**Product**
A hand-set three-axis linear translation stage, with an electrical fine trim on one horizontal axis. It places fibres, lenses and small optics in a beam.

**Who needs it**
Photonics test houses that run their own benches and repair them in their own workshops. Volume: 300 a year.

**Movement**
- 13 mm of travel on each axis
- Scales readable to 0.02 mm, and to 0.01 mm on the trimmed axis
- Electrical trim of at least 25 µm, with a position signal
- Each path straight within 20 µm overall
- No slide may leave its guides when its drive is removed

**Loads**
- Payload 4.4 kg (43 N), with its centre of mass anywhere over the deck
- Work forces of 20 N along both horizontal axes, in either direction

**Must fit**
- Table: M6 on a 25 mm grid or 1/4-20 on a 1 inch grid; the stage is bolted down
- Deck: 60 × 60 mm, 62.5 mm above the table at mid-travel
- Beam: up to 6 mm across, 12.5 mm above the deck, at right angles to the trimmed axis
- Accessories: 3 mm tongue and 3 mm thick flange; M3 threads at 15 mm pitch in rows 40 mm apart, both ways; M4 on a 34 mm square; M2 on a 20 mm square
- Bench controller: 0 to 75 V, 26 mA peak, on an SMC plug; ±15 V, bridge excitation and signal on a seven-pin size 0B push-pull plug

**Size and mass**
- At most 240 × 140 × 100 mm over full travel, without cable plugs
- At most 1.5 kg, since it is moved between benches by hand

**Environment and service**
- Clean, dry laboratory at room temperature
- Any drive can be changed with hand tools, without disturbing the guides

The designer's answer:

**What the loads ask**

The vertical drive lifts 43 N of payload, about 3 N of slide and up to 6 N of spring, so I size it for 52 N. The horizontal drives push 20 N of work plus a return spring of up to 29 N, which makes 49 N. The hard limits are the 62.5 mm deck height and a trim that friction must not swallow.

**1. Put the vertical slide beside the stack**

Two horizontal slides come first: a 25.5 mm base, a 5 mm saddle and a 19 mm carriage, with 1 mm gaps. They end at 51.5 mm. Under a 4 mm deck, 7 mm remain.

- A vertical slide on top needs upright rails 35 mm long. They don't fit.
- A wedge lift would have only 0.5 mm of height left at the bottom of the travel. It doesn't fit either.

So the Z guides stand in a housing on the end of the X carriage, and a pillar reaches up through a notch to the deck. At its lower stop the deck clears the carriage by 0.3 mm. The price is overhang: the deck's centre stands over the end of the base block, so the stage works only when bolted down.

**2. Guide all three slides on crossed rollers**

Dovetails are flat and simple, but their stick-slip would spoil a trim of some 25 µm. Ball guides run as freely but carry less in the same section. I take size 3 crossed roller rails, 8 mm high and 35 mm long.

A cage moves half as far as its slide. At the stop it is 3.35 mm off centre, and a 27 mm cage still ends 0.65 mm inside its rails. Three rails of each guide lie against shoulders; two M3 set screws push the fourth to set the preload.

**3. Let springs and weight close the drives**

Each drive pushes on a 5 mm ball and is not coupled to it, so a bent or misaligned spindle hardly steers the slide. On X and Y a compression spring on a shoulder screw pulls the slide back. It is 88 mm long when free: at 0.51 N/mm and 50 mm of compression it gives 25.5 N at mid-travel, and 22 to 29 N over the range. A free length of 70 mm would leave 13 N at the weak end, too little against 20 N of work. The 0.7 mm wire bears 1090 MPa in shear at 29 N and 1190 MPa with the coils pressed solid, against some 1230 MPa allowed (56 % of music wire's 2200 MPa). On Z the payload closes the contact, helped by two light springs.

The saddle is too thin to hold a drive, so the X drive is clamped in the carriage and pushes against a lug on the saddle. The Z head rides on an arm of the pillar and presses on a fixed foot.

Y and Z get standard 13 mm micrometer heads, rated for 100 N of thrust. All three drives have a 9.5 mm stem under a cap with two M3 screws, so the workshop can change one without touching a guide.

**4. Put the fine trim inside the X drive**

A separate piezo table under the deck would need height that is already spent. A motor on the screw would have to resolve microns through thread friction. A piezo stack in line with the screw needs neither.

The stack is 5 × 5 × 28 mm and gives 30 µm at 75 V. If it turned with the spindle, its leads would wind up 52 times over the travel (13 / 0.25). So it sits in a brass cartridge that slides in the barrel and is keyed against turning. The spindle's ball turns on a hardened pad at the cartridge's rear; a hardened plunger carries the motion to the saddle's lug.

Six disc springs preload the stack with 147 N. Their combined rate is about 0.25 N/µm against the stack's 33 N/µm (1000 N / 30 µm), so they cost under 1 % of the stroke.

**5. Cut the X thread at 0.25 mm**

Fifty divisions then read 5 µm each, and a hand setting uses little of the trim range. The stainless M10 × 0.25 spindle is lapped to a slit bronze nut, which a coned ring closes until play is gone. Torque is about 49 N × 5 mm × 0.15 = 37 N mm, plus up to 15 N mm of nut drag: 3.9 N at the 26.3 mm grip.

**6. Use aluminium for bulk and steel for the Z pieces**

The base holds about 76 cm³ of metal: 0.21 kg in aluminium, 0.60 kg in steel. Steel there would use up the mass limit, so base, saddle, carriage and deck are 6061-T6. Housing, pillar, arm and foot are C45: their sections are thin and they carry the deck's overhung load.

**7. Stop each slide by a pin in a slot**

Hardened pins stop the slides 0.2 mm beyond each end of the drive's range. The screws never force them, and a slide without its drive stays on its guides.

**8. Keep the wiring on the drive**

Four foil gauges on the stack form a bridge. Six thin leads rise through a slot to an amplifier board in a box on the barrel, with a service loop for the cartridge's travel. The SMC jack and the push-pull socket sit in the box's roof. The board is drawn with its connectors only: the amplifier's parts aren't in the model yet.

**Making, at 300 a year**

- Base, saddle, carriage, deck, caps, connector box and Z pieces: milled from stock. Drive seats are reamed as whole bores, before half of each is cut away.
- Drive pieces, post and cleats: turned, with flats, slots and scales milled. The nut seat and journal bore of the sleeve are cut in one chucking, so that they are coaxial.
- Plunger and thrust pad: bearing steel, hardened and ground.
- Y cover: laser cut. Return springs: coiled from music wire. Amplifier board: etched FR4. Grip: moulded rubber, the only piece that needs a mould.
- Bought: rails, cages, heads, stack, gauges, disc springs, balls, connectors, pins and screws.

**Assembly and service**

1. Press in pins, balls and post. Screw on the Y rails, lower the saddle onto shims, and feed the cages in from the open back.
2. Set the preload, close the back with the cover, and drive in the return spring on its shoulder screw.
3. Repeat for X from the carriage's joint face. Build Z in its housing and bolt it on.
4. Build and calibrate the piezo drive on the bench.
5. Clamp the drives, then fit the deck with its key held against one flank.

Changing the X return spring means taking the Z housing off.

**Check against the brief**

- Travel 13 mm on each axis: met.
- Scales: met, 0.01 mm on Y and Z, 0.005 mm on X.
- Trim 25 µm: nominally 30 µm less under 1 %; to be tested with the position signal.
- Straightness 20 µm: to be tested.
- Slides held without drives: met, by the pins.
- Payload 4.4 kg anywhere over the deck: missed at the corners. The most loaded Z roller is estimated at 127 N with the load centred, 178 N over an edge and 229 N over a corner, against 203 N allowed. The Z guide must get rails of a larger size, as longer ones with more rollers don't fit between table and deck. They must be worked out for a corner payload together with 20 N of work at beam height; housing and pillar may need more room and mass. The model that follows doesn't have this, and it can't be released before the guide is done. To be tested; until then, keep the load off the corners, and off the edges where work forces act.
- Work force 20 N: missed with the payload at the deck's edge. At beam height, 43 mm above the Z guide's middle, its moment adds about 51 N × (20 × 43) / (43 × 30) = 34 N to the most loaded Z roller: 178 + 34 = 212 N, against 203 N. The larger Z rails must carry this too; to be tested. The drives hold it one way and the springs the other: at the weak end (88 − 44.5) mm × 0.51 N/mm = 22 N, so the spring's tolerance may take 2 N at most. The price is a spring load of up to 29 N on drive and fingers all the time.
- Z contact: 52 N on a 5 mm steel ball under carbide gives about 3600 MPa (Hertz, E* = 170 GPa), against some 4200 MPa where hard steel dents. Allowed, but the first place to look for wear.
- Table, deck size and height, accessory tongue, flange and threads: met. On the inch grid the table screws stand up to 0.45 mm off the middle of their 7.5 mm holes, which leave a 6.35 mm screw 0.57 mm. Two M3 threads at each deck corner lie so close that only one can be used at a time.
- Beam: met at mid-travel. The Z head ends at 70 mm, under a beam whose lower edge is at 72 mm. With the deck raised, the cleats' screws, which end 8 mm above it, reach the beam's height. So the cleats sit in the thread rows beside it: 20 mm less 6.5 mm of travel and 5 mm of cleat leaves 8.5 mm, where the beam takes 3 mm. In the rows across it, 7.5 mm from the deck's middle, they could reach 4 mm past the beam's axis. The connectors reach 86.5 mm and would block a beam along X.
- Size over full travel: met, about 212 × 125 × 87 mm.
- Mass 1.5 kg: estimated at about 1.3 kg; to be weighed.
- Controller connections: the SMC and seven-pin size 0B plugs fit. The position signal isn't shown: the amplifier's circuit and the socket's pin order must be worked out before release.
- Clean, dry laboratory: met without seals, with anodised aluminium and blackened Z pieces.
- Drive change with hand tools: met, two screws each. Unload the deck and wind it down before opening the Z clamp, or it drops onto its stop pin.

design.py (build123d, millimetres) builds the pieces and their assembly, and ends with product, the parts list, where each made piece names the folder of its shop programs. Its other words: bodies: what moves as one, the first standing still; joins: how the copies of a body hold; joints: a tree, each at 0 in the pose drawn; stops: copies that meet at the end of a range; couples: gears, screws, belts and cables; followers: pushed along until they touch; springs: their two ends; cables: drawn only; order: each copy with the way it comes from, and how far; show: about six seconds of the product at work; stands: false if it is held, hung or bolted down; mounted: what a wall, door or bench holds; planet: wheels on a carrier; carries: the load of its use; yearly: how many are made in a year; spec: the ratings, loads, sizes and flows of such a product; drives: what moves each axis; tools: tool points with their payload. Part 1 of 3:

FILE: design.py
"""Three-axis crossed roller stage, 13 mm of travel, with two micrometer heads and a piezo-assisted micrometer drive."""

import math
from dataclasses import dataclass

from build123d import *


PX, NX, PY, NY, PZ, NZ = (1, 0, 0), (-1, 0, 0), (0, 1, 0), (0, -1, 0), (0, 0, 1), (0, 0, -1)
SIDES = (-1, 1)
DRILL_POINT = 140
LEAD_IN = 0.3
CORNER_R = 3.2  # pocket corners, for a 6 mm cutter
RUNNING = 0.04  # off the shaft
LOCATING = 0.02  # off a round seat that slips together
PRESS = 0.03  # onto a made shaft, or off the reamer for a bought pin or ball
SMALL_PRESS = 0.02  # the same, under 3 mm
BOND = 0.04  # off the shaft, for retaining compound


@dataclass(frozen=True)
class Holes:
    """Like holes: their mouths, the way in, diameter and depth; tapped if they have a pitch."""

    name: str
    at: list
    way: tuple
    d: float
    depth: float
    pitch: float = 0
    reamed: bool = False
    end: str = "point"  # point, flat or through
    counterbore: tuple = (0, 0)  # diameter, depth
    countersink: float = 0  # diameter at the mouth

    @property
    def drill_d(self):
        return round(self.d - 0.2, 1) if self.reamed else round(self.d - self.pitch, 2)

    @property
    def drill_depth(self):
        return self.depth + (0 if self.end == "through" else 0.6 if self.reamed else 1.6 * self.pitch)


def ball_seat(d, press):
    """A reamed seat that grips a ball, which bottoms on the cone of the drill's point."""
    half = math.radians(DRILL_POINT / 2)
    apex = d / 2 - BALL_PROUD + d / 2 / math.sin(half)
    return dict(d=d - press, depth=round(apex - (d - 0.2) / 2 / math.tan(half) - 0.6, 2), reamed=True)


TRAVEL = 13
HALF_TRAVEL = TRAVEL / 2
OVERTRAVEL = 0.2  # of a slide beyond each end of its drive, so that no screw forces a stop pin
X_SET = 4.5
HEAD_PITCH, DRIVE_PITCH = 0.5, 0.25
DIVISIONS = 50  # 10 um each on the plain heads, 5 um on the piezo drive
PAYLOAD_KG = 4.4

# The stack of slides
WIDTH = 60
SIDE = WIDTH / 2
GAP = 1
BASE_H, SADDLE_T, CARRIAGE_H = 25.5, 5, 19
SADDLE_Z = BASE_H + GAP
CARRIAGE_Z = SADDLE_Z + SADDLE_T + GAP
DECK_TOP, DECK_T, BEAM_H = 62.5, 4, 12.5

# Crossed roller guides, size 3
RAIL_L, RAIL_H, RAIL_W, PAIR_W = 35, 8, 8.3, 18
RAIL_PITCH, RAIL_HOLE_IN = 17.5, 3.5
RAIL_COUNTERBORE = (6, 3.1)
GUIDE_SPAN = 32  # between the two rows of rollers
RIB = (GUIDE_SPAN - PAIR_W) / 2  # half the width between the inner rails
SHOULDER = (GUIDE_SPAN + PAIR_W) / 2  # half the width over the outer rails
INNER_ROW, OUTER_ROW = RIB + RAIL_HOLE_IN, SHOULDER - RAIL_HOLE_IN
WALL_MIDDLE = (SHOULDER + SIDE) / 2
RAIL_HOLES = (-RAIL_PITCH / 2, RAIL_PITCH / 2)
SEAT, WAY = 15, 16.2  # half widths of the inner rails' seat and of the room they run in
PRELOAD_GAP = 0.3  # behind the adjusted rail
ROLLER_D, ROLLER_L, ROLLER_PITCH, ROLLERS = 3, 2.8, 4.5, 6
ROLLER_PLACES = [Pos((k - (ROLLERS - 1) / 2) * ROLLER_PITCH, 0, 0) * Rot(45 * (-1) ** k, 0, 0) for k in range(ROLLERS)]
CAGE_L, CAGE_H, CAGE_T = 27, 7, 0.5  # a cage stays within both its rails from stop to stop, with room to creep
END_SCREW_IN, END_SCREW_D, END_SCREW_H, END_SCREW_L = 4, 7.4, 2, 4

# Stop pins in slots, springs and contact balls
STOP_PIN_D, STOP_SLOT_W, STOP_SLOT_DEPTH = 2.5, 2.9, 2.5
STOP_PIN_L, STOP_PIN_IN = 8, 5
Z_STOP_PIN_D, Z_STOP_PIN_L, Z_STOP_PIN_IN, Z_STOP_SLOT_W = 4, 16, 8, 4.4
STOP_SLOT_L, Z_STOP_SLOT_L = (TRAVEL + 2 * OVERTRAVEL + d for d in (STOP_PIN_D, Z_STOP_PIN_D))
SPRING_PIN_D, SPRING_PIN_L, PIN_NECK, PIN_NECK_D, PIN_NECK_W = 2, 8, 1.5, 1, 1.2
Z_SPRING = dict(wire=0.4, outer=4, active_coils=45, free_length=26)
Z_HOOK = (PIN_NECK_D + Z_SPRING["wire"]) / 2  # a hook's wire lies this far behind its pin's centre
# X and Y return by a compression spring on a shoulder screw, 22 to 29 N over the travel: 20 N of work leaves them on their drives
SLIDE_SPRING = dict(wire=0.7, outer=5.8, active_coils=36, free_length=88)
SLIDE_SPRING_L = 38  # at mid-travel
ANCHOR_D, ANCHOR_L, ANCHOR_HEAD_D, ANCHOR_HEAD_H, ANCHOR_THREAD, ANCHOR_THREAD_L, ANCHOR_WAY_D = 4, 50, 7, 3, (3, 0.5), 7, 4.6
BALL_D, BALL_PROUD = 5, 0.5
BALL_SEAT = ball_seat(BALL_D, PRESS)

# Drive clamps, for the standard 9.5 mm micrometer stem
STEM_D = 9.5
DRIVE_DROP = 6.5  # drive line under the top of its block
BOSS_W, BOSS_L, BOSS_BLEND = 20, 14, 5
CLAMP_GAP = 0.3  # each side of the drive line
CAP_L, CAP_SCREW, CAP_NOTCH_W, CAP_NOTCH_DEPTH = 13, 7, 6, 2.6
CLAMP_DEPTH = 18
CAP_HOLES = Holes("clamp screws", [(s * CAP_SCREW, 0, DRIVE_DROP - CAP_NOTCH_DEPTH) for s in SIDES], NZ, 3.4, DRIVE_DROP - CAP_NOTCH_DEPTH - CLAMP_GAP, end="through")

# Base; origin on the table under the middle of its block
BLOCK_L, PLATE_T = 63, 8
BLOCK_END = BLOCK_L / 2
FRONT = -SIDE - BOSS_L
NOSE_X, NOSE_HALF, TAPER_X = 60.5, 20, 23.5
TABLE_GRID, TABLE_HOLE_D, TABLE_HOLE_X = 12.5, 7.5, -19  # M6 on a 25 mm, or 1/4-20 on a 1 inch optical table
TABLE_SLOT_X = TABLE_HOLE_X + 6 * TABLE_GRID
Y_LINE = BASE_H - DRIVE_DROP
Y_SEAT = Y_LINE - RAIL_H / 2
Y_POCKET = 26.5  # from the middle to its front wall; it is open at the back, where the cages are fed in
Y_SPRING_Z = 9
Y_LUG_FACE, Y_LUG_HALF = 9.5, 4  # the saddle's lug for the Y anchor screw
Y_SPRING_SEAT = Y_LUG_FACE - ANCHOR_L + SLIDE_SPRING_L
PIT_HALF, PIT_START, PIT_END, PIT_FLOOR = 5, Y_SPRING_SEAT + 3, 25.5, 4.5  # the lug's way
COVER_W, COVER_H, COVER_T, COVER_R, COVER_PLAY = 56, 20, 3, 3, 0.2
COVER_SCREWS = [(s * 14, -15.5) for s in SIDES]  # from the middle of the cover's upper edge
Y_STOP_X = 28.3
Y_CAP = FRONT + CAP_L / 2
TABLE_HOLES = Holes("table screws", [(TABLE_HOLE_X + i * TABLE_GRID, j * TABLE_GRID, 0) for i, j in ((0, -3), (3, -3), (5, -1), (5, 1))], PZ, TABLE_HOLE_D, PLATE_T, end="through")
BASE_RAIL_HOLES = Holes("rail screws", [(s * OUTER_ROW, y, 0) for s in SIDES for y in RAIL_HOLES], PZ, 4.5, Y_SEAT, end="through", counterbore=(8, 8.5))
BASE_CLAMP_BORE = Holes("drive seat", [(0, FRONT, Y_LINE)], PY, STEM_D, CLAMP_DEPTH, reamed=True, end="through", countersink=10.1)
BASE_SPRING_BORE = Holes("spring bore", [(0, FRONT, Y_SPRING_Z)], PY, ANCHOR_WAY_D, PIT_START - FRONT + 0.5, end="through", counterbore=(8, Y_SPRING_SEAT - FRONT))
BASE_COVER_HOLES = Holes("cover screws", [(x, SIDE - COVER_T, BASE_H + z) for x, z in COVER_SCREWS], NY, 3, 6, 0.5)
COVER_HOLES = Holes("cover screws", [(x, y, COVER_T) for x, y in COVER_SCREWS], NZ, 3.4, COVER_T, end="through", countersink=6.9)
BASE_CAP_HOLES = Holes("clamp screws", [(s * CAP_SCREW, Y_CAP, Y_LINE - CLAMP_GAP) for s in SIDES], NZ, 3, 7, 0.5)
BASE_PRELOAD_HOLES = Holes("preload screws", [(BLOCK_END, y, Y_LINE) for y in RAIL_HOLES], NX, 3, BLOCK_END - SHOULDER - PRELOAD_GAP, 0.5, end="through")
BASE_STOP_HOLE = Holes("stop pin", [(Y_STOP_X, 0, BASE_H)], NZ, STOP_PIN_D - SMALL_PRESS, STOP_PIN_IN, reamed=True, countersink=3.1)

# Saddle; origin in the middle of its plate's underside
X_GUIDE = -11.5  # middle of the X rails
X_SEAT = SADDLE_T + GAP / 2
X_RIB_TOP = X_SEAT + RAIL_H - 0.5
Y_PAD = Y_LINE + RAIL_H / 2 - SADDLE_Z
Y_RIB_BOTTOM = Y_PAD - RAIL_H - 0.5
X_LINE = CARRIAGE_Z + CARRIAGE_H - DRIVE_DROP
X_SPRING_Z = CARRIAGE_Z + 3
LUG_FACE, LUG_L, LUG_HALF = 7.5, 10, 5
TROUGH_END = LUG_FACE - LUG_L - GAP
LUG_BACK = TROUGH_END - CORNER_R
LUG_TOP = X_LINE - SADDLE_Z + 4
TROUGH_W = 8
Y_LUG_BOTTOM = PIT_FLOOR + GAP - SADDLE_Z
X_STOP_X, X_STOP_Y = -28, -WALL_MIDDLE
SADDLE_X_RAIL_HOLES = Holes("X rail screws", [(X_GUIDE + x, s * INNER_ROW, X_SEAT) for s in SIDES for x in RAIL_HOLES], NZ, 3, 6.5, 0.5)
SADDLE_Y_RAIL_HOLES = Holes("Y rail screws", [(s * INNER_ROW, y, Y_PAD) for s in SIDES for y in RAIL_HOLES], PZ, 3, 6, 0.5)
SADDLE_ANCHOR_HOLE = Holes("spring anchor", [(0, RAIL_L / 2, Y_SPRING_Z - SADDLE_Z)], NY, ANCHOR_THREAD[0], RAIL_L / 2 - Y_LUG_FACE, ANCHOR_THREAD[1], end="through")
SADDLE_STOP_HOLE = Holes("stop pin", [(X_STOP_X, X_STOP_Y, SADDLE_T)], NZ, STOP_PIN_D - SMALL_PRESS, SADDLE_T, reamed=True, end="through", countersink=3.1)
SADDLE_BALL_HOLE = Holes("ball seat", [(LUG_FACE, 0, X_LINE - SADDLE_Z)], NX, **BALL_SEAT, countersink=5.6)
POST_D, POST_L, POST_PIN_D, POST_PIN_L = 7, 5.5, 4, 5
SADDLE_POST_HOLE = Holes("ball post", [(0, -RAIL_L / 2, Y_LINE - SADDLE_Z)], PY, POST_PIN_D, POST_PIN_L + 0.5, reamed=True, countersink=5)
POST_BALL_HOLE = Holes("ball seat", [(0, 0, POST_L)], NZ, **BALL_SEAT, countersink=5.6)

# X carriage; it and the Z pieces have their origin at the bottom of the joint face between carriage and Z housing
CARRIAGE_L = 64
JOINT_X = -45.5  # at mid-travel
CARRIAGE_GUIDE = X_GUIDE - JOINT_X
CARRIAGE_SEAT = SADDLE_Z + X_SEAT + RAIL_H - CARRIAGE_Z
CARRIAGE_LINE = CARRIAGE_H - DRIVE_DROP
SEAT_L, WAY_END = 43, 61
LUG_WAY_START, LUG_WAY_HALF, LUG_WAY_TOP = 34.5, 7.5, 17
RECESS_L, RECESS_TOP = 8, 18  # for the pillar's flange
NOTCH_L, NOTCH_HALF = 23.2, 11.2  # for the pillar's head
DRIVE_FACE = CARRIAGE_L + BOSS_L
X_CAP = DRIVE_FACE - CAP_L / 2
CORNER_SCREWS = [(s * WALL_MIDDLE, z) for s in SIDES for z in (3, 16.5)]
JOINT_DOWELS = dict(at=[(0, s * WALL_MIDDLE, 12.5) for s in SIDES], reamed=True, countersink=2.9)
WALL = SIDE - SHOULDER - PRELOAD_GAP
CARRIAGE_RAIL_HOLES = Holes("rail screws", [(CARRIAGE_GUIDE + x, s * OUTER_ROW, CARRIAGE_H) for s in SIDES for x in RAIL_HOLES], NZ, 4.5, CARRIAGE_H - CARRIAGE_SEAT, end="through", counterbore=(8, 5))
CARRIAGE_CLAMP_BORE = Holes("drive seat", [(DRIVE_FACE, 0, CARRIAGE_LINE)], NX, STEM_D, CAP_L + 0.2, reamed=True, end="flat", countersink=10.1)
CARRIAGE_PLUNGER_HOLE = Holes("plunger", [(DRIVE_FACE, 0, CARRIAGE_LINE)], NX, 5, CLAMP_DEPTH, end="through")
CARRIAGE_ANCHOR_HOLE = Holes("spring anchor", [(DRIVE_FACE, 0, X_SPRING_Z - CARRIAGE_Z)], NX, ANCHOR_THREAD[0], DRIVE_FACE - WAY_END, ANCHOR_THREAD[1], end="through", counterbore=(3.3, 9))
X_SPRING_SEAT = JOINT_X + WAY_END - ANCHOR_L + SLIDE_SPRING_L  # in the saddle's thrust lug
SADDLE_SPRING_BORE = Holes("spring bore", [(LUG_BACK, 0, X_SPRING_Z - SADDLE_Z)], PX, ANCHOR_WAY_D, LUG_FACE - LUG_BACK, end="through", counterbore=(6.5, X_SPRING_SEAT - LUG_BACK))
CARRIAGE_CAP_HOLES = Holes("clamp screws", [(X_CAP, s * CAP_SCREW, CARRIAGE_LINE - CLAMP_GAP) for s in SIDES], NZ, 3, 7, 0.5)
CARRIAGE_PRELOAD_HOLES = Holes("preload screws", [(CARRIAGE_GUIDE + x, SIDE, CARRIAGE_SEAT - RAIL_H / 2) for x in RAIL_HOLES], NY, 3, WALL, 0.5, end="through")
CARRIAGE_DOWEL_HOLES = Holes("dowels", way=PX, d=STOP_PIN_D - SMALL_PRESS, depth=STOP_PIN_IN, **JOINT_DOWELS)
CARRIAGE_JOINT_HOLES = Holes("housing screws", [(0, y, z) for y, z in CORNER_SCREWS], PX, 2.5, 7.5, 0.45)

# Z housing
HOUSING_T, HOUSING_H = 16, 50
HOUSING_BOTTOM = CARRIAGE_H - HOUSING_H
Z_GUIDE_X = -5
Z_GUIDE = CARRIAGE_H - END_SCREW_H - RAIL_L / 2
Z_SEAT, Z_FLOOR = Z_GUIDE_X - RAIL_H / 2, -11
Z_SPRING_X, Z_SPRING_Y, Z_PIN_LOW, Z_PIN_HIGH, Z_STOP = -8, 4.5, -26, 15, 0
SILL_TOP, CHANNEL_R = HOUSING_BOTTOM + 2, 5.2  # the channel's closed lower end
Z_SPRING_L = Z_PIN_HIGH - Z_PIN_LOW + 2 * Z_HOOK
HOUSING_SCREW_HOLES = Holes("corner screws", [(-HOUSING_T, y, z) for y, z in CORNER_SCREWS], PX, 2.7, HOUSING_T, end="through", counterbore=(5.5, 2.7))
HOUSING_DOWEL_HOLES = Holes("dowels", way=NX, d=STOP_PIN_D + LOCATING, depth=STOP_PIN_L - STOP_PIN_IN + 0.5, **JOINT_DOWELS)
HOUSING_RAIL_HOLES = Holes("rail screws", [(Z_SEAT, s * OUTER_ROW, Z_GUIDE + z) for s in SIDES for z in RAIL_HOLES], NX, 3, 4.5, 0.5)
HOUSING_PRELOAD_HOLES = Holes("preload screws", [(Z_GUIDE_X, SIDE, Z_GUIDE + z) for z in RAIL_HOLES], NY, 3, WALL, 0.5, end="through")
HOUSING_PIN_HOLES = Holes("spring pins", [(Z_FLOOR, s * Z_SPRING_Y, Z_PIN_LOW) for s in SIDES], NX, SPRING_PIN_D, 3.3, reamed=True, countersink=2.6)

# Z pillar
DECK_X = SIDE - HOUSING_T
PILLAR_HALF, PILLAR_HEAD_START, PILLAR_HEAD_END, PILLAR_HEAD_BOTTOM = 10, 4.5, 22, 15
PILLAR_TOP = DECK_TOP - DECK_T - CARRIAGE_Z
PILLAR_BOTTOM = -21
FLANGE_FACE, FLANGE_BACK, FLANGE_TOP = Z_GUIDE_X + RAIL_H / 2, 6.5, 11
LAP_FACE, LAP_TOP = 3.5, -7
ARM_SCREWS = [(s * INNER_ROW, -15.5) for s in SIDES]
DECK_SCREWS = [(i * 5.3, j * 5.3) for i in SIDES for j in SIDES]
DECK_KEY_W, DECK_KEY_L, DECK_KEY_H, KEYWAY_DEPTH = 4, 17, 2, 2.3  # a key under the deck lines its grooves up with the travel
DECK_KEY_PLAY = 0.07  # off the key's width and length
PILLAR_RAIL_HOLES = Holes("rail screws", [(FLANGE_FACE, s * INNER_ROW, Z_GUIDE + z) for s in SIDES for z in RAIL_HOLES], PX, 3, FLANGE_BACK - FLANGE_FACE, 0.5, end="through")
PILLAR_ARM_HOLES = Holes("arm screws", [(FLANGE_FACE, y, z) for y, z in ARM_SCREWS], PX, 3, LAP_FACE - FLANGE_FACE, 0.5, end="through")
PILLAR_PIN_HOLES = Holes("spring pins", [(Z_GUIDE_X, s * Z_SPRING_Y, Z_PIN_HIGH) for s in SIDES], PX, SPRING_PIN_D, 3.5, reamed=True, countersink=2.6)
PILLAR_STOP_HOLE = Holes("stop pin", [(Z_GUIDE_X, 0, Z_STOP)], PX, Z_STOP_PIN_D - PRESS, Z_STOP_PIN_IN, reamed=True, countersink=4.6)
PILLAR_DECK_HOLES = Holes("deck screws", [(DECK_X + x, y, PILLAR_TOP) for x, y in DECK_SCREWS], NZ, 3, 7.5, 0.5)

# Z arm; its clamp has the same cap as the other two
Z_DRIVE_X, Z_DRIVE_Y = -5.5, -47
ARM_FACE, ARM_STEP = 0.5, -31.5
Z_CLAMP_FACE, Z_CLAMP_FRONT, Z_CLAMP_BACK, Z_CLAMP_H = Z_DRIVE_X + CLAMP_GAP, Z_DRIVE_Y - BOSS_W / 2, Z_DRIVE_Y + BOSS_W / 2, CAP_L
ARM_BORE = Holes("drive seat", [(Z_DRIVE_X, Z_DRIVE_Y, 0)], NZ, STEM_D, Z_CLAMP_H, reamed=True, end="through", countersink=10.1)
ARM_LAP_HOLES = Holes("lap screws", [(FLANGE_BACK, y, z) for y, z in ARM_SCREWS], NX, 3.4, FLANGE_BACK - LAP_FACE, end="through", countersink=6.9)
ARM_CAP_HOLES = Holes("clamp screws", [(Z_CLAMP_FACE, Z_DRIVE_Y + s * CAP_SCREW, -Z_CLAMP_H / 2) for s in SIDES], PX, 3, 7, 0.5)

# Z foot; origin at the lower outer corner of its joint face
FOOT_L, FOOT_H, FOOT_SCREW_IN, FOOT_NOTCH_DEPTH = 21.5, 10, 2.5, 2.5
FOOT_SCREWS = [(FOOT_SCREW_IN, FOOT_H - FOOT_SCREW_IN), (HOUSING_T - FOOT_SCREW_IN, FOOT_SCREW_IN)]
FOOT_HOLES = Holes("foot screws", [(x, FOOT_NOTCH_DEPTH - FOOT_L, z) for x, z in FOOT_SCREWS], PY, 2.7, FOOT_L - FOOT_NOTCH_DEPTH, end="through")
FOOT_BALL_HOLE = Holes("ball seat", [(Z_DRIVE_X + HOUSING_T, Z_DRIVE_Y + SIDE, FOOT_H)], NZ, **BALL_SEAT, countersink=6.8)
HOUSING_FOOT_HOLES = Holes("foot screws", [(x - HOUSING_T, -SIDE, HOUSING_BOTTOM + z) for x, z in FOOT_SCREWS], PY, 2.5, 6.8, 0.45)

# Deck and cleats; the grooves take the 3 mm tongue of flexure stage accessories, and the cleats clamp their flange, taken as 3 mm thick
GROOVE_W, GROOVE_DEPTH, RELIEF_W, RELIEF_DEPTH = 3, 1.5, 5.5, 0.5
CLEAT_ROW, CLEAT_PITCH, M4_SQUARE, M2_SQUARE = 20, 15, 17, 10
CLEAT_SPOTS = [((k - 1.5) * CLEAT_PITCH, s * CLEAT_ROW) for s in SIDES for k in range(4)]
DECK_M3_HOLES = Holes("cleat threads", [(x, y, DECK_T) for x, y in CLEAT_SPOTS] + [(y, x, DECK_T) for x, y in CLEAT_SPOTS], NZ, 3, DECK_T, 0.5, end="through")
DECK_M4_HOLES = Holes("M4 threads", [(i * M4_SQUARE, j * M4_SQUARE, DECK_T) for j in SIDES for i in (-1, 0, 1)], NZ, 4, DECK_T, 0.7, end="through")
DECK_M2_HOLES = Holes("M2 threads", [(i * M2_SQUARE, j * M2_SQUARE, DECK_T) for i in SIDES for j in SIDES], NZ, 2, DECK_T, 0.4, end="through")
DECK_SCREW_HOLES = Holes("deck screws", [(x, y, DECK_T) for x, y in DECK_SCREWS], NZ, 3.4, DECK_T, end="through", counterbore=(6.5, 2.2))
CLEAT_D, CLEAT_H, CLEAT_LIP_D, CLEAT_LIP_T, CLEAT_FLAT, CLEAT_BORE = 7, 4.5, 10, 1.7, 3.6, 3.4
CLEATS = [(-CLEAT_ROW, -CLEAT_PITCH / 2, 235), (CLEAT_ROW, CLEAT_PITCH / 2, 135)]  # x, y, the way the flat looks; beside the beam, which runs along Y
WASHER_T = 0.5

# Micrometer heads at mid-scale; stations from the shoulder
HEAD_STEM_L, HEAD_SPINDLE_D, HEAD_TIP = 9.5, 5, -20.5
HEAD_SLEEVE_D, HEAD_SLEEVE_L = 10.6, 22
HEAD_THIMBLE_D, HEAD_EDGE_D, HEAD_EDGE, HEAD_CONE = 12, 11.1, 8, 11
HEAD_KNURL_D, HEAD_KNURL, HEAD_KNURL_END = 13, 21, 33.5
HEAD_CAP_D, HEAD_CAP, HEAD_L = 8.6, 34.5, 37.5
KNURL_TEETH, KNURL_ROWS, KNURL_DEPTH = 36, 16, 0.25

# Piezo drive; stations along its axis from the clamp's face, with the scale at 0; its +Y is up
READING = HALF_TRAVEL - X_SET
RING_D, RING_T = 16.5, 1.5
NOSE_D, BARREL_D, BARREL_START, BARREL_END = 16, 25, 17.5, 49.5
SLEEVE_D, SLEEVE_END = 22, 83.5
SCALE_ZERO, TICK_DEPTH, TICK_ANGLE, LONG_TICK_ANGLE = 67, 0.15, 9, 14
THIMBLE_D, THIMBLE_EDGE_D, THIMBLE_BORE, THIMBLE_CONE_L, THIMBLE_L = 24.4, 22.9, 22.2, 4, 31.5
THIMBLE_HUB = SLEEVE_END - SCALE_ZERO
FLUTE_CUTTER, FLUTE_DEPTH, FLUTE_L, LONG_FLUTE_L = 1, 0.08, 2, 3.5  # the thimble's ticks are shallow round flutes
GRIP_START, GRIP_D, GRIP_SEAT_D, GRIP_BORE = 18, 26.3, 21, 20.2  # the grip is stretched on
GRIP_L = THIMBLE_L - GRIP_START
KNOB_L, KNOB_END_D, KNOB_DOME, KNOB_SCREW = 4.7, 23.8, 1.2, 2.3
# Stem, barrel and sleeve inside
STEM_THREAD, STEM_END, NOSE_THREAD_END = (13, 0.75), 7, 8.5
STEM_LAND_END, STEM_RELIEF_D = 5 - CAP_L, 4.5  # the plunger is guided at the stem's tip and by its collar
BARREL_BORE, SLEEVE_BORE, SPIGOT_BORE, SPIGOT_END = 12, 18, 12.5, 56.5
SLEEVE_SCREW_AT = (BARREL_END + SPIGOT_END) / 2  # this screw holds the sleeve, and clocks its index line
BARREL_SLEEVE_HOLE = Holes("sleeve screw", [(0, -SLEEVE_BORE / 2, SLEEVE_SCREW_AT)], PY, 2, 3, 0.4, end="through")
SLEEVE_SCREW_HOLE = Holes("sleeve screw", [(0, -SLEEVE_D / 2, SLEEVE_SCREW_AT)], PY, 2.1, 2.2, end="through", countersink=5)
# Piezo cartridge, from its front face
CARTRIDGE_SPARE = 0.5  # way beyond each of the thimble's stops, for tolerances
PLUG_THREAD, PLUG_L, PLUG_BORE, PLUG_HEAD_D, PLUG_HEAD_T = (9, 0.5), 4.5, 4.3, 11.5, 1.5  # its head stops on the cartridge, and so sets the preload
CARTRIDGE_AT = STEM_END + CARTRIDGE_SPARE + PLUG_HEAD_T
CARTRIDGE_R, CARTRIDGE_BORE, CARTRIDGE_THREAD_END = (BARREL_BORE - RUNNING) / 2, 8.5, PLUG_L + 1
DISCS, DISC_OD, DISC_ID, DISC_T, DISC_H = 6, 8, 4.2, 0.4, 0.5  # 0.6 high when free: 147 N of preload
PLUNGER_D, PLUNGER_FLANGE_D, PLUNGER_FLANGE_T = 4, 8.38, 2.5
PLUNGER_AT = PLUG_L + DISCS * DISC_H
PLUNGER_L = JOINT_X + HALF_TRAVEL + DRIVE_FACE + CARTRIDGE_AT + PLUNGER_AT - LUG_FACE - BALL_PROUD
STACK_W, STACK_L, PIEZO_STROKE = 5, 28, 0.03
STACK_CAP_W, STACK_CAP_T, BUTTON_H, FRONT_BUTTON_D, REAR_BUTTON_D = 6.9, 1.5, 1.7, 6, 3.5
STACK_CAP_AT = PLUNGER_AT + PLUNGER_FLANGE_T
STACK_AT = STACK_CAP_AT + BUTTON_H + STACK_CAP_T
CARTRIDGE_BORE_END = STACK_CAP_AT + 0.5
# The stack is laid in from above with its leads on; the window's flanks keep its square caps from turning
WINDOW_W, WINDOW_R, WINDOW_START, WINDOW_END = 7, 1.6, STACK_CAP_AT - 1.2, STACK_AT + STACK_L + STACK_CAP_T + BUTTON_H
THRUST_PAD_D, THRUST_PAD_T, THRUST_PAD_IN, THRUST_PAD_AT = 6, 2, 1.5, 46
CARTRIDGE_L = THRUST_PAD_AT + THRUST_PAD_IN
GAUGE_L, GAUGE_W, GAUGE_T, GAUGE_OFFSET, GAUGES_AT = 4, 3.5, 0.1, 3, STACK_AT + STACK_L / 2
BUSH_AT, BUSH_SEAT, BUSH_D, BUSH_BORE, BUSH_L, BUSH_FLANGE_D, BUSH_FLANGE_T = 18, 3.5, 3, 2, 7, 7.9, 0.8
LEAD_SLOT_W, LEAD_SLOT_START = 3.6, CARTRIDGE_AT + BUSH_AT - 3  # open to the rear, so that bush and leads slide in with the cartridge
KEY_AT, KEY_SCREW_L, KEY_DOG_D, KEY_DOG_L, KEY_TIP_R = 43, 6, 2, 1.5, 5
KEY_GROOVE_W, KEY_GROOVE_L, KEY_GROOVE_DEPTH, KEY_GROOVE_AT = 2.1, TRAVEL + 2 * CARTRIDGE_SPARE + KEY_DOG_D, 1.2, KEY_AT - CARTRIDGE_AT - HALF_TRAVEL
BARREL_KEY_HOLE = Holes("key screw", [(0, -BARREL_D / 2, KEY_AT)], PY, 3, 7, 0.5, end="through")
CARTRIDGE_BUSH_SEAT = Holes("bush seat", [(0, CARTRIDGE_R, BUSH_AT)], NY, BUSH_FLANGE_D + 0.1, CARTRIDGE_R - BUSH_SEAT, end="flat")
CARTRIDGE_PAD_SEAT = Holes("pad seat", [(0, 0, CARTRIDGE_L)], NZ, THRUST_PAD_D, THRUST_PAD_IN, end="flat")
PLUG_SPANNER_HOLES = Holes("pin spanner", [(s * 4, 0, -PLUG_HEAD_T) for s in SIDES], PZ, 1.2, 0.9, end="flat")
# Spindle, from its front face; it is lapped to its nut, and its ball turns on the greased thrust pad
SPINDLE_THREAD, JOURNAL_D, JOURNAL_L, SPINDLE_SEAT_D, TAIL_D, TAIL_L = (10, DRIVE_PITCH), SLEEVE_BORE - 2 * RUNNING, 3, 8, 4, 4
SPINDLE_AT = CARTRIDGE_AT + THRUST_PAD_AT + THRUST_PAD_T + BALL_PROUD
THIMBLE_SEAT, HUB_SCREW = 20, 27  # from the thimble's edge
SPINDLE_SEAT, SPINDLE_NECK, SPINDLE_TAIL = (SCALE_ZERO + station - SPINDLE_AT for station in (THIMBLE_SEAT, HUB_SCREW, THIMBLE_L - 0.2))
SPINDLE_L = SPINDLE_TAIL + TAIL_L
NECK_D, NECK_L = 7.2, 4  # the thimble's set screw bears on it at any angle, so that the scale can be zeroed
FLAT_DEPTH, FLAT_L = 0.4, 3.5
SPINDLE_BALL_HOLE = Holes("ball seat", [(0, 0, 0)], PZ, **BALL_SEAT, countersink=5.6)
THIMBLE_SCREW_HOLE = Holes("set screw", [(0, GRIP_SEAT_D / 2, HUB_SCREW)], NY, 3, 7, 0.5, end="through")
KNOB_BORE = Holes("bore", [(0, 0, 0)], PZ, TAIL_D, TAIL_L, reamed=True, end="flat", countersink=4.6)
KNOB_SCREW_HOLE = Holes("set screw", [(-THIMBLE_D / 2, 0, KNOB_SCREW)], PX, 2.5, 10.8, 0.45, end="through", countersink=3.4)
# Slit nut and its ring
RING_THREAD = (13, 0.5)
NUT_AT = SPINDLE_AT + JOURNAL_L + TRAVEL
NUT_L, NUT_FLANGE_D, NUT_FLANGE_T, NUT_SEAT_D, NUT_SEAT_END, NUT_THREAD_END = 13, 16, 1.5, 14, 6, 10
NUT_CONE_END_D, NUT_TAPER = 11.6, 0.25
NUT_SQUEEZE = 0.03  # the ring closes the nut on the greased spindle, to a drag of 10 to 15 N mm, and is then locked
NUT_SLITS, NUT_SLIT_W, NUT_SLIT_L = 4, 0.5, NUT_L - NUT_SEAT_END
NUT_RING_D, NUT_RING_L, NUT_RING_THREAD_L, NUT_RING_CONE_L, NUT_ROOM_D = 17, 5.5, 3.3, 1.2, 18
RING_SPANNER_HOLES = Holes("pin spanner", [(s * 7.2, 0, NUT_RING_L) for s in SIDES], NZ, 1.2, 1.5)

# Connector box; origin on the drive's axis under its middle
BOX_L, BOX_W, BOX_SEAT, BOX_TOP, BOX_WALL, BOX_ROOF, BOX_CORNER_R = BARREL_END - BARREL_START - 0.2, 16, 9.6, 29.5, 1.5, 2, 2.6
BOX_AT = (BARREL_START + BARREL_END) / 2
BOX_SCREW_X, BOX_SCREW_Z, BOX_POST, BOX_UPPER_POST = 5.2, 12.5, 2.5, 2.9
BOX_SCREWS = [(-s * BOX_SCREW_X, s * BOX_SCREW_Z) for s in SIDES]
PILOT_D, PILOT_TOP = 4, 10.8  # two tapped bosses on the barrel's flat locate the box
JACK_Z, SOCKET_Z = -4.5, 5.7
JACK_THREAD, SOCKET_THREAD, CONNECTOR_IN = (4.8, 0.8), (9, 0.6), 5.5  # SMC: 10-32 UNF; push-pull size 0B: M9 x 0.6
JACK_FLATS, SOCKET_FLATS, PANEL_PLAY = (1.9,), (-4.1, 4.1), 0.05  # standard cut-outs: SMC D hole 4.9 by 4.4; size 0B 9.1 by 8.3
JACK_HEX, JACK_NUT_T, SOCKET_NUT_D, SOCKET_NUT_T = 6.35, 2, 11, 3
JACK_PINS = [(0, 0), (0, -1.9)]
SOCKET_PINS = [(round(1.5 * math.cos(math.radians(60 * k)), 2), round(1.5 * math.sin(math.radians(60 * k)), 2)) for k in range(6)] + [(0, 0)]
BOX_SCREW_HOLES = Holes("box screws", [(x, BOX_TOP, z) for x, z in BOX_SCREWS], NY, 2.7, BOX_TOP - BOX_SEAT, end="through", counterbore=(4.8, 2.3))
BOX_PILOT_HOLES = Holes("pilots", [(x, BOX_SEAT, z) for x, z in BOX_SCREWS], PY, PILOT_D + 0.1, PILOT_TOP - BOX_SEAT + 0.2, end="flat")
BARREL_BOX_HOLES = Holes("box screws", [(x, PILOT_TOP, BOX_AT + z) for x, z in BOX_SCREWS], NY, 2.5, 4.4, 0.45)
# Amplifier board, parts downward, so that plug and trimmer face the box's open side
BOARD_L, BOARD_W, BOARD_T, BOARD_Y, BOARD_R = 28, 12, 1, 21, 2.2
BOARD_NOTCH = (BOX_SCREW_Z - BOX_POST - 0.5, BOX_SCREW_X - BOX_POST - 0.5)
BOARD_SCREW, BOARD_SCREW_HOLE_D, LEDGES = (-11.4, 2.5), 2.2, (-9.3, 11.5)
BOX_BOARD_HOLE = Holes("board screw", [(-BOARD_SCREW[1], BOARD_Y, BOARD_SCREW[0])], PY, 2, 4.8, 0.4)
HEADER_X, HEADER_Y, HEADER_PITCH, HEADER_L, HEADER_W, HEADER_H, HEADER_FLOOR = -1.35, 4.2, 1.25, 10.5, 3.2, 4.2, 1
HEADER_WAYS = (-3, -1, 0, 1, 2, 3)  # the way beside the 75 V pin is void
LEAD_PLUG_L, LEAD_PLUG_W, LEAD_PLUG_TOP, LEAD_D = 9.3, 2.2, 6, 0.4
# The leads' service loop of 55 mm, by places and ways in the box: plug and trimmer are worked with the box lying open beside the barrel
LEAD_LOOP = [((2.5, 16.5, 0), PX), ((5, 15.5, 4), PZ), ((4.5, 13, 8), NY), ((4.5, 10.6, 3), NZ), ((3.5, 10.6, -6), NZ), ((-1, 10.6, -12), NX), ((-HEADER_Y, 10.6, -8.5), PZ)]
CONNECTOR_PIN_D, PIN_HOLE_D, HEADER_PIN_D, HEADER_HOLE_D = 0.5, 0.8, 0.3, 0.5
PIN_END = BOARD_Y - BOARD_T - 0.5 - BOX_TOP
BOARD_JACK_PINS, BOARD_SOCKET_PINS = ([(z - v, -u) for u, v in pins] for z, pins in ((JACK_Z, JACK_PINS), (SOCKET_Z, SOCKET_PINS)))


def slab(x0, x1, y0, y1, z0, z1, r=0, mode=Mode.ADD):
    """Extrudes a rectangle, with corner radius r, from z0 to z1."""
    with BuildSketch(Plane.XY.offset(z0)) as plan:
        with Locations(((x0 + x1) / 2, (y0 + y1) / 2)):
            RectangleRounded(abs(x1 - x0), abs(y1 - y0), r) if r else Rectangle(abs(x1 - x0), abs(y1 - y0))
    extrude(plan.sketch, z1 - z0, mode=mode)


def pocket(*limits, r=0):
    slab(*limits, r=r, mode=Mode.SUBTRACT)


def half_section(*corners):
    """A sketch to revolve about Z, from corners (diameter, station) or (diameter, station, chamfer)."""
    spots = [Vector(c[0] / 2, c[1]) for c in corners]
    points = []
    for k, (corner, spot) in enumerate(zip(corners, spots)):
        neighbours = (spots[k - 1], spots[(k + 1) % len(spots)])
        points += [spot + (n - spot).normalized() * corner[2] for n in neighbours] if len(corner) > 2 else [spot]
    with BuildSketch(Plane.XZ) as section:
        Polygon(*[p for k, p in enumerate(points) if (p - points[k - 1]).length > 1e-6], align=None)
    return section.sketch


def turned(*corners, mode=Mode.ADD):
    revolve(half_section(*corners), Axis.Z, mode=mode)


def relief(thread, shoulder, way):
    """Corners of the relief groove of an outside thread, from its shoulder to its first full turn."""
    d, pitch = thread
    root, width = relief_d(thread), relief_w(thread)
    return [(root, shoulder), (root, shoulder + way * width), (d, shoulder + way * width)]


def relief_d(thread):
    return round(thread[0] - max(1.4 * thread[1], 0.5), 1)


def relief_w(thread):
    return max(2 * thread[1], 1.5)


def drill(*sets):
    """Cuts sets of holes, each with its counterbore or countersink, and the drill's run beyond a thread or reamed seat."""
    for h in sets:
        wide, deep = h.counterbore
        mouth = [(wide, 0), (wide, deep), (h.d, deep)] if wide else [(max(h.countersink, h.d), 0), (h.d, max(h.countersink - h.d, 0) / 2)]
        point = h.drill_d / 2 / math.tan(math.radians(DRILL_POINT / 2)) * (h.end == "point")
        section = half_section((0, 0), *mouth, (h.d, h.depth), (h.drill_d, h.depth), (h.drill_d, h.drill_depth), (0, h.drill_depth + point))
        cutter = revolve(section, Axis.Z, mode=Mode.PRIVATE)
        with Locations(*[Plane(p, z_dir=h.way) for p in h.at]):
            add(cutter, mode=Mode.SUBTRACT)


def slot(plane, length, width, depth):
    """Cuts a round-ended slot along the plane's x, into the plane."""
    with BuildSketch(plane) as outline:
        SlotOverall(length, width)
    extrude(outline.sketch, -depth, mode=Mode.SUBTRACT)


def upright_edges(part, *spots):
    return [e for e in part.edges().filter_by(Axis.Z) if any(math.dist((e.center().X, e.center().Y), s) < 0.01 for s in spots)]


def mouth_edges(face):
    """The edges that an open pocket leaves in a rectangular face."""
    rim = face.bounding_box()
    inside = lambda p: sum(low + 0.01 < v < high - 0.01 for low, v, high in zip(rim.min, p, rim.max)) == 2
    return [e for e in face.edges() if inside(e @ 0.5)]


def make_base():
    with BuildPart() as base:
        slab(-BLOCK_END, BLOCK_END, -SIDE, SIDE, PLATE_T, BASE_H)
        slab(-BOSS_W / 2, BOSS_W / 2, FRONT, -SIDE, PLATE_T, Y_LINE - CLAMP_GAP)
        fillet(upright_edges(base, *[(s * BOSS_W / 2, -SIDE) for s in SIDES]), BOSS_BLEND)
        with BuildSketch():
            Polygon((-BLOCK_END, FRONT), (TAPER_X, FRONT), (NOSE_X, -NOSE_HALF), (NOSE_X, NOSE_HALF), (BLOCK_END, SIDE), (-BLOCK_END, SIDE), align=None)
            with Locations(*[(NOSE_X, s * TABLE_GRID) for s in SIDES]):
                SlotCenterToCenter(2 * (NOSE_X - TABLE_SLOT_X), TABLE_HOLE_D, mode=Mode.SUBTRACT)
        extrude(amount=PLATE_T)
        # Rail seats, the ways of the inner rails and of the saddle's lug, and the cover's recess
        pocket(-SHOULDER, SHOULDER + PRELOAD_GAP, -Y_POCKET, WIDTH, Y_SEAT, BASE_H, r=CORNER_R)
        chamfer(mouth_edges(base.faces().sort_by(Axis.Z)[-1]), LEAD_IN)
        pocket(-WAY, WAY, -Y_POCKET, WIDTH, Y_SEAT - GAP, Y_SEAT, r=CORNER_R)
        pocket(-PIT_HALF, PIT_HALF, PIT_START, PIT_END, PIT_FLOOR, Y_SEAT, r=CORNER_R)
        extrude(Plane(COVER) * cover_outline(COVER_PLAY), COVER_T, dir=PY, mode=Mode.SUBTRACT)
        drill(TABLE_HOLES, BASE_RAIL_HOLES, BASE_CLAMP_BORE, BASE_SPRING_BORE, BASE_CAP_HOLES, BASE_PRELOAD_HOLES, BASE_STOP_HOLE, BASE_COVER_HOLES)
    return base.part


def cover_outline(play=0):
    with BuildSketch() as outline:
        Rectangle(COVER_W + 2 * play, COVER_H + play, align=(Align.CENTER, Align.MAX))
        fillet(outline.vertices().group_by(Axis.Y)[0], COVER_R + play)
    return outline.sketch


def make_y_cover():
    with BuildPart() as cover:
        extrude(cover_outline(), COVER_T)
        drill(COVER_HOLES)
    return cover.part


def make_saddle():
    x0, x1 = X_GUIDE - RAIL_L / 2, LUG_FACE
    with BuildPart() as saddle:
        slab(-BLOCK_END, BLOCK_END, -SIDE, SIDE, 0, SADDLE_T)
        # Below: seat and rib of the inner Y rails, the spring's lug and the Y stop slot
        slab(-SEAT, SEAT, -RAIL_L / 2, RAIL_L / 2, Y_PAD, 0)
        slab(-RIB, RIB, -RAIL_L / 2, RAIL_L / 2, Y_RIB_BOTTOM, Y_PAD)
        slab(-Y_LUG_HALF, Y_LUG_HALF, Y_LUG_FACE, RAIL_L / 2, Y_LUG_BOTTOM, Y_RIB_BOTTOM)
        slot(Plane((Y_STOP_X, 0, 0), x_dir=PY, z_dir=NZ), STOP_SLOT_L, STOP_SLOT_W, STOP_SLOT_DEPTH)
        # Above: seat and rib of the inner X rails, the spring's trough and the thrust lug
        slab(-BLOCK_END, x1, -SEAT, SEAT, SADDLE_T, X_SEAT)
        slab(x0, x1, -RIB, RIB, X_SEAT, X_RIB_TOP)
        pocket(x0 - TROUGH_W, TROUGH_END, -TROUGH_W / 2, TROUGH_W / 2, SADDLE_T, X_RIB_TOP, r=CORNER_R)
        slab(x1 - LUG_L, x1, -LUG_HALF, LUG_HALF, X_RIB_TOP, LUG_TOP)
        drill(SADDLE_X_RAIL_HOLES, SADDLE_Y_RAIL_HOLES, SADDLE_ANCHOR_HOLE, SADDLE_STOP_HOLE, SADDLE_BALL_HOLE, SADDLE_SPRING_BORE, SADDLE_POST_HOLE)
    return saddle.part


def make_x_carriage():
    with BuildPart() as carriage:
        slab(0, CARRIAGE_L, -SIDE, SIDE, 0, CARRIAGE_H)
        slab(CARRIAGE_L, DRIVE_FACE, -BOSS_W / 2, BOSS_W / 2, 0, CARRIAGE_LINE - CLAMP_GAP)
        fillet(upright_edges(carriage, *[(CARRIAGE_L, s * BOSS_W / 2) for s in SIDES]), BOSS_BLEND)
        # From below: rail seats, and the ways of the cages, the inner rails, the lug and the pillar
        pocket(CARRIAGE_GUIDE - SEAT_L / 2, CARRIAGE_GUIDE + SEAT_L / 2, -SHOULDER, SHOULDER + PRELOAD_GAP, 0, CARRIAGE_SEAT, r=CORNER_R)
        pocket(0, CARRIAGE_GUIDE, -SHOULDER, SHOULDER, 0, CARRIAGE_SEAT)
        pocket(-2 * CORNER_R, WAY_END, -WAY, WAY, 0, CARRIAGE_SEAT + GAP, r=CORNER_R)
        pocket(LUG_WAY_START, WAY_END, -LUG_WAY_HALF, LUG_WAY_HALF, 0, LUG_WAY_TOP, r=CORNER_R)
        pocket(-2 * CORNER_R, RECESS_L, -WAY, WAY, 0, RECESS_TOP, r=CORNER_R)
        pocket(-2 * CORNER_R, NOTCH_L, -NOTCH_HALF, NOTCH_HALF, 0, CARRIAGE_H, r=CORNER_R)
        slot(Plane((X_STOP_X - JOINT_X, X_STOP_Y, 0), x_dir=PX, z_dir=NZ), STOP_SLOT_L, STOP_SLOT_W, STOP_SLOT_DEPTH)  # X stop
        drill(CARRIAGE_RAIL_HOLES, CARRIAGE_CLAMP_BORE, CARRIAGE_PLUNGER_HOLE, CARRIAGE_ANCHOR_HOLE, CARRIAGE_CAP_HOLES, CARRIAGE_PRELOAD_HOLES, CARRIAGE_JOINT_HOLES, CARRIAGE_DOWEL_HOLES)
    return carriage.part


def make_clamp_cap():
    """Origin on the drive line, which runs along Y."""
    with BuildPart() as cap:
        with BuildSketch(Plane.XZ):
            with Locations((0, CLAMP_GAP)):
                Rectangle(BOSS_W, DRIVE_DROP - CLAMP_GAP, align=(Align.CENTER, Align.MIN))
            Circle(STEM_D / 2, mode=Mode.SUBTRACT)
        extrude(amount=CAP_L / 2, both=True)
        for s in SIDES:
            slot(Plane((s * BOSS_W / 2, 0, DRIVE_DROP)), BOSS_W - 2 * CAP_SCREW + CAP_NOTCH_W, CAP_NOTCH_W, CAP_NOTCH_DEPTH)
        drill(CAP_HOLES)
    return cap.part


def z_channel(floor, y0, y1):
    """Cuts a channel into the housing's joint face, open at the top."""
    with BuildSketch(Plane.YZ) as outline:
        with Locations((y0, SILL_TOP)):
            RectangleRounded(y1 - y0, 2 * HOUSING_H, CHANNEL_R, align=Align.MIN)
    extrude(outline.sketch, floor, mode=Mode.SUBTRACT)


def make_z_housing():
    with BuildPart() as housing:
        slab(-HOUSING_T, 0, -SIDE, SIDE, HOUSING_BOTTOM, CARRIAGE_H)
        z_channel(Z_SEAT, -SHOULDER, SHOULDER + PRELOAD_GAP)
        chamfer(mouth_edges(housing.faces().sort_by(Axis.X)[-1]), LEAD_IN)
        z_channel(Z_FLOOR, -WAY, WAY)
        slot(Plane((Z_FLOOR, 0, Z_STOP), x_dir=PZ, z_dir=PX), Z_STOP_SLOT_L, Z_STOP_SLOT_W, STOP_SLOT_DEPTH)  # Z stop
        drill(HOUSING_SCREW_HOLES, HOUSING_RAIL_HOLES, HOUSING_PRELOAD_HOLES, HOUSING_PIN_HOLES, HOUSING_FOOT_HOLES, HOUSING_DOWEL_HOLES)
    return housing.part


def make_z_pillar():
    with BuildPart() as pillar:
        slab(PILLAR_HEAD_START, PILLAR_HEAD_END, -PILLAR_HALF, PILLAR_HALF, PILLAR_HEAD_BOTTOM, PILLAR_TOP)
        # The deck's keyway, neck, rail flange, rib and the arm's lap
        slot(Plane((DECK_X, 0, PILLAR_TOP), x_dir=PY, z_dir=PZ), DECK_KEY_L, DECK_KEY_W, KEYWAY_DEPTH)
        chamfer(pillar.faces().sort_by(Axis.Z)[-1].inner_wires()[0].edges(), LEAD_IN)
        slab(FLANGE_FACE, FLANGE_BACK, -PILLAR_HALF, PILLAR_HALF, FLANGE_TOP, CARRIAGE_H)
        slab(FLANGE_FACE, FLANGE_BACK, -SEAT, SEAT, PILLAR_BOTTOM, FLANGE_TOP)
        fillet([e for e in pillar.edges().filter_by(Axis.X) if math.dist((abs(e.center().Y), e.center().Z), (PILLAR_HALF, FLANGE_TOP)) < 0.01], 1.6)
        slab(Z_GUIDE_X, FLANGE_FACE, -RIB, RIB, PILLAR_BOTTOM, CARRIAGE_H)
        pocket(LAP_FACE, FLANGE_BACK, -SEAT, SEAT, PILLAR_BOTTOM, LAP_TOP)
        drill(PILLAR_RAIL_HOLES, PILLAR_ARM_HOLES, PILLAR_PIN_HOLES, PILLAR_STOP_HOLE, PILLAR_DECK_HOLES)
    return pillar.part


def make_z_arm():
    slope = -Z_CLAMP_H - PILLAR_BOTTOM  # 45 degrees
    with BuildPart() as arm:
        with BuildSketch(Plane.YZ.offset(ARM_FACE)) as web:
            Polygon((SEAT, PILLAR_BOTTOM), (SEAT, LAP_TOP), (ARM_STEP, LAP_TOP), (ARM_STEP, 0), (Z_CLAMP_FRONT, 0), (Z_CLAMP_FRONT, -Z_CLAMP_H), (Z_CLAMP_FRONT + slope, PILLAR_BOTTOM), align=None)
            fillet(web.vertices().sort_by_distance((ARM_STEP, LAP_TOP))[0], 2.2)
        extrude(amount=FLANGE_BACK - ARM_FACE)
        slab(Z_CLAMP_FACE, ARM_FACE, Z_CLAMP_FRONT, Z_CLAMP_BACK, -Z_CLAMP_H, 0)
        pocket(ARM_FACE, LAP_FACE, -SEAT - 0.2, SEAT, PILLAR_BOTTOM, LAP_TOP)  # lap
        drill(ARM_BORE, ARM_LAP_HOLES, ARM_CAP_HOLES)
    return arm.part


def make_z_foot():
    with BuildPart() as foot:
        slab(0, HOUSING_T, -FOOT_L, 0, 0, FOOT_H)
        # The screws' heads lie in notches at two corners
        with BuildSketch(Plane.XZ.offset(FOOT_L)):
            with Locations((0, FOOT_H), (HOUSING_T, 0)):
                RectangleRounded(4 * FOOT_SCREW_IN, 4 * FOOT_SCREW_IN, FOOT_SCREW_IN)
        extrude(amount=-FOOT_NOTCH_DEPTH, mode=Mode.SUBTRACT)
        drill(FOOT_HOLES, FOOT_BALL_HOLE)
    return foot.part

def make_deck():
    with BuildPart() as deck:
        slab(-SIDE, SIDE, -SIDE, SIDE, 0, DECK_T)
        with BuildSketch():  # key
            SlotOverall(DECK_KEY_L - DECK_KEY_PLAY, DECK_KEY_W - DECK_KEY_PLAY, rotation=90)
        extrude(amount=-DECK_KEY_H)
        chamfer(deck.faces().sort_by(Axis.Z)[0].edges(), LEAD_IN)
        for width, depth in ((RELIEF_W, RELIEF_DEPTH), (GROOVE_W, GROOVE_DEPTH)):
            with BuildSketch(Plane.XY.offset(DECK_T)):
                Rectangle(WIDTH, width)
                Rectangle(width, WIDTH)
            extrude(amount=-depth, mode=Mode.SUBTRACT)
        drill(DECK_M3_HOLES, DECK_M4_HOLES, DECK_M2_HOLES, DECK_SCREW_HOLES)
    return deck.part


def make_cleat():
    lip = CLEAT_H - CLEAT_LIP_T
    with BuildPart() as cleat:
        turned((CLEAT_BORE, 0), (CLEAT_D, 0, 0.2), (CLEAT_D, lip), (CLEAT_LIP_D, lip, 0.2), (CLEAT_LIP_D, CLEAT_H), (CLEAT_BORE, CLEAT_H))
        pocket(CLEAT_FLAT, CLEAT_LIP_D, -CLEAT_LIP_D, CLEAT_LIP_D, 0, CLEAT_H)
    return cleat.part


def make_ball_post():
    with BuildPart() as post:
        turned((0, -POST_PIN_L), (POST_PIN_D + PRESS, -POST_PIN_L, LEAD_IN), (POST_PIN_D + PRESS, 0), (POST_D, 0), (POST_D, POST_L, LEAD_IN), (0, POST_L))
        drill(POST_BALL_HOLE)
    return post.part


def make_drive_stem():
    with BuildPart() as stem:
        turned((PLUNGER_D, -CAP_L, LEAD_IN), (STEM_D, -CAP_L, 0.5), (STEM_D, 0), (RING_D, 0, 0.2), (RING_D, RING_T, 0.2),
               *relief(STEM_THREAD, RING_T, 1), (STEM_THREAD[0], STEM_END, 0.6), (STEM_RELIEF_D, STEM_END, LEAD_IN), (STEM_RELIEF_D, STEM_LAND_END + 0.1), (PLUNGER_D, STEM_LAND_END))
    return stem.part


def make_drive_barrel():
    thread_end, core, spigot = NOSE_THREAD_END, STEM_THREAD[0] - STEM_THREAD[1], SLEEVE_BORE - BOND
    with BuildPart() as barrel:
        turned((STEM_THREAD[0], RING_T), (NOSE_D, RING_T, 0.2), (NOSE_D, BARREL_START), (BARREL_D, BARREL_START, LEAD_IN), (BARREL_D, BARREL_END, LEAD_IN),
               (spigot, BARREL_END), (spigot, SPIGOT_END, 0.5), (SPIGOT_BORE, SPIGOT_END, 0.5), (SPIGOT_BORE, BARREL_END), (BARREL_BORE, BARREL_END - 0.5),
               (BARREL_BORE, thread_end + 1.35), (core, thread_end + 1.3), (core, thread_end), (STEM_THREAD[0], thread_end))
        # The box's flat, with its two pilots
        with BuildSketch(Plane.XZ.offset(-BOX_SEAT)):
            with Locations((0, BOX_AT)):
                Rectangle(BARREL_D, 2 * BOX_L)
                with Locations(*BOX_SCREWS):
                    Circle(PILOT_D / 2, mode=Mode.SUBTRACT)
        extrude(amount=-BARREL_D, mode=Mode.SUBTRACT)
        pocket(-BOX_W, BOX_W, PILOT_TOP, BARREL_D, BARREL_START, BARREL_END)
        slot(Plane((0, BOX_SEAT, SPIGOT_END), x_dir=PZ, z_dir=PY), 2 * (SPIGOT_END - LEAD_SLOT_START), LEAD_SLOT_W, BOX_SEAT)  # for the leads
        drill(BARREL_BOX_HOLES, BARREL_KEY_HOLE, BARREL_SLEEVE_HOLE)
    return barrel.part


def scale_ticks():
    """Station, and angle from the index line, of each tick of the sleeve: millimetres above the line, halves below."""
    return [(SCALE_ZERO + k / 2, -TICK_ANGLE if k % 2 else TICK_ANGLE if k % 10 else LONG_TICK_ANGLE) for k in range(2 * TRAVEL + 1)]


def make_drive_sleeve():
    flange, seat_end = NUT_AT + NUT_FLANGE_T, NUT_AT + NUT_SEAT_END
    root, v = SLEEVE_D - 2 * TICK_DEPTH, 2 * TICK_DEPTH
    with BuildPart() as sleeve:
        turned((SLEEVE_BORE, BARREL_END, LEAD_IN), (SLEEVE_D, BARREL_END, 0.2), (SLEEVE_D, SLEEVE_END, 0.5), (NUT_ROOM_D, SLEEVE_END, LEAD_IN), (NUT_ROOM_D, seat_end),
               (NUT_SEAT_D, seat_end), (NUT_SEAT_D, flange, LEAD_IN), (SLEEVE_BORE, flange))
        drill(SLEEVE_SCREW_HOLE)
        # The index line looks toward -X
        with BuildSketch(Plane.XY.offset(SCALE_ZERO)):
            Polygon((-root / 2, 0), (-root / 2 - v, v), (-root / 2 - v, -v), align=None)
        extrude(amount=TRAVEL, mode=Mode.SUBTRACT)
        for station, angle in scale_ticks():
            vee = half_section((root, station), (root + 1.5 * v, station - 0.75 * v), (root + 1.5 * v, station + 0.75 * v))
            revolve(vee.rotate(Axis.Z, 180 - max(angle, 0)), Axis.Z, abs(angle), mode=Mode.SUBTRACT)
    return sleeve.part


def cone_d(from_end):
    return NUT_CONE_END_D + NUT_TAPER * from_end


def make_spindle_nut():
    with BuildPart() as nut:
        turned((SPINDLE_THREAD[0], 0), (NUT_FLANGE_D, 0, LEAD_IN), (NUT_FLANGE_D, NUT_FLANGE_T, LEAD_IN), (NUT_SEAT_D - BOND, NUT_FLANGE_T), (NUT_SEAT_D - BOND, NUT_SEAT_END, 0.2),
               *relief(RING_THREAD, NUT_SEAT_END, 1), (RING_THREAD[0], NUT_THREAD_END - LEAD_IN), (cone_d(NUT_L - NUT_THREAD_END), NUT_THREAD_END), (cone_d(0), NUT_L), (SPINDLE_THREAD[0], NUT_L))
        with BuildSketch(Plane.XY.offset(NUT_L)):
            with PolarLocations(NUT_CONE_END_D / 2, NUT_SLITS):
                Rectangle(NUT_CONE_END_D / 2, NUT_SLIT_W)
        extrude(amount=-NUT_SLIT_L, mode=Mode.SUBTRACT)
    return nut.part


def make_nut_ring():
    d, core, cone = RING_THREAD[0], RING_THREAD[0] - RING_THREAD[1], NUT_RING_L - NUT_RING_CONE_L
    narrow, wide = (cone_d(from_end) - NUT_SQUEEZE for from_end in (0, NUT_RING_CONE_L))
    with BuildPart() as ring:
        turned((d, 0), (NUT_RING_D, 0, LEAD_IN), (NUT_RING_D, NUT_RING_L), (narrow, NUT_RING_L), (wide, cone), (core, cone), (core, NUT_RING_THREAD_L), (d, NUT_RING_THREAD_L))
        drill(RING_SPANNER_HOLES)
    return ring.part


def make_drive_spindle():
    seat, tail = SPINDLE_SEAT_D - LOCATING, TAIL_D - LOCATING
    neck_start, neck_end = (SPINDLE_NECK + s * NECK_L / 2 for s in SIDES)
    with BuildPart() as spindle:
        turned((0, 0), (JOURNAL_D, 0, LEAD_IN), (JOURNAL_D, JOURNAL_L, LEAD_IN), *relief(SPINDLE_THREAD, JOURNAL_L, 1), (SPINDLE_THREAD[0], SPINDLE_SEAT, LEAD_IN),
               (seat, SPINDLE_SEAT), (seat, neck_start), (NECK_D, neck_start), (NECK_D, neck_end), (seat, neck_end), (seat, SPINDLE_TAIL, LEAD_IN),
               (tail, SPINDLE_TAIL), (tail, SPINDLE_L, LEAD_IN), (0, SPINDLE_L))
        pocket(-TAIL_D, FLAT_DEPTH - TAIL_D / 2, -TAIL_D, TAIL_D, SPINDLE_L - FLAT_L, SPINDLE_L)
        drill(SPINDLE_BALL_HOLE)
    return spindle.part


def flute_radius(station):
    """Where the cutter's centre stands as it cuts a tick along the thimble's cone."""
    return (THIMBLE_EDGE_D + (THIMBLE_D - THIMBLE_EDGE_D) * station / THIMBLE_CONE_L + FLUTE_CUTTER) / 2 - FLUTE_DEPTH
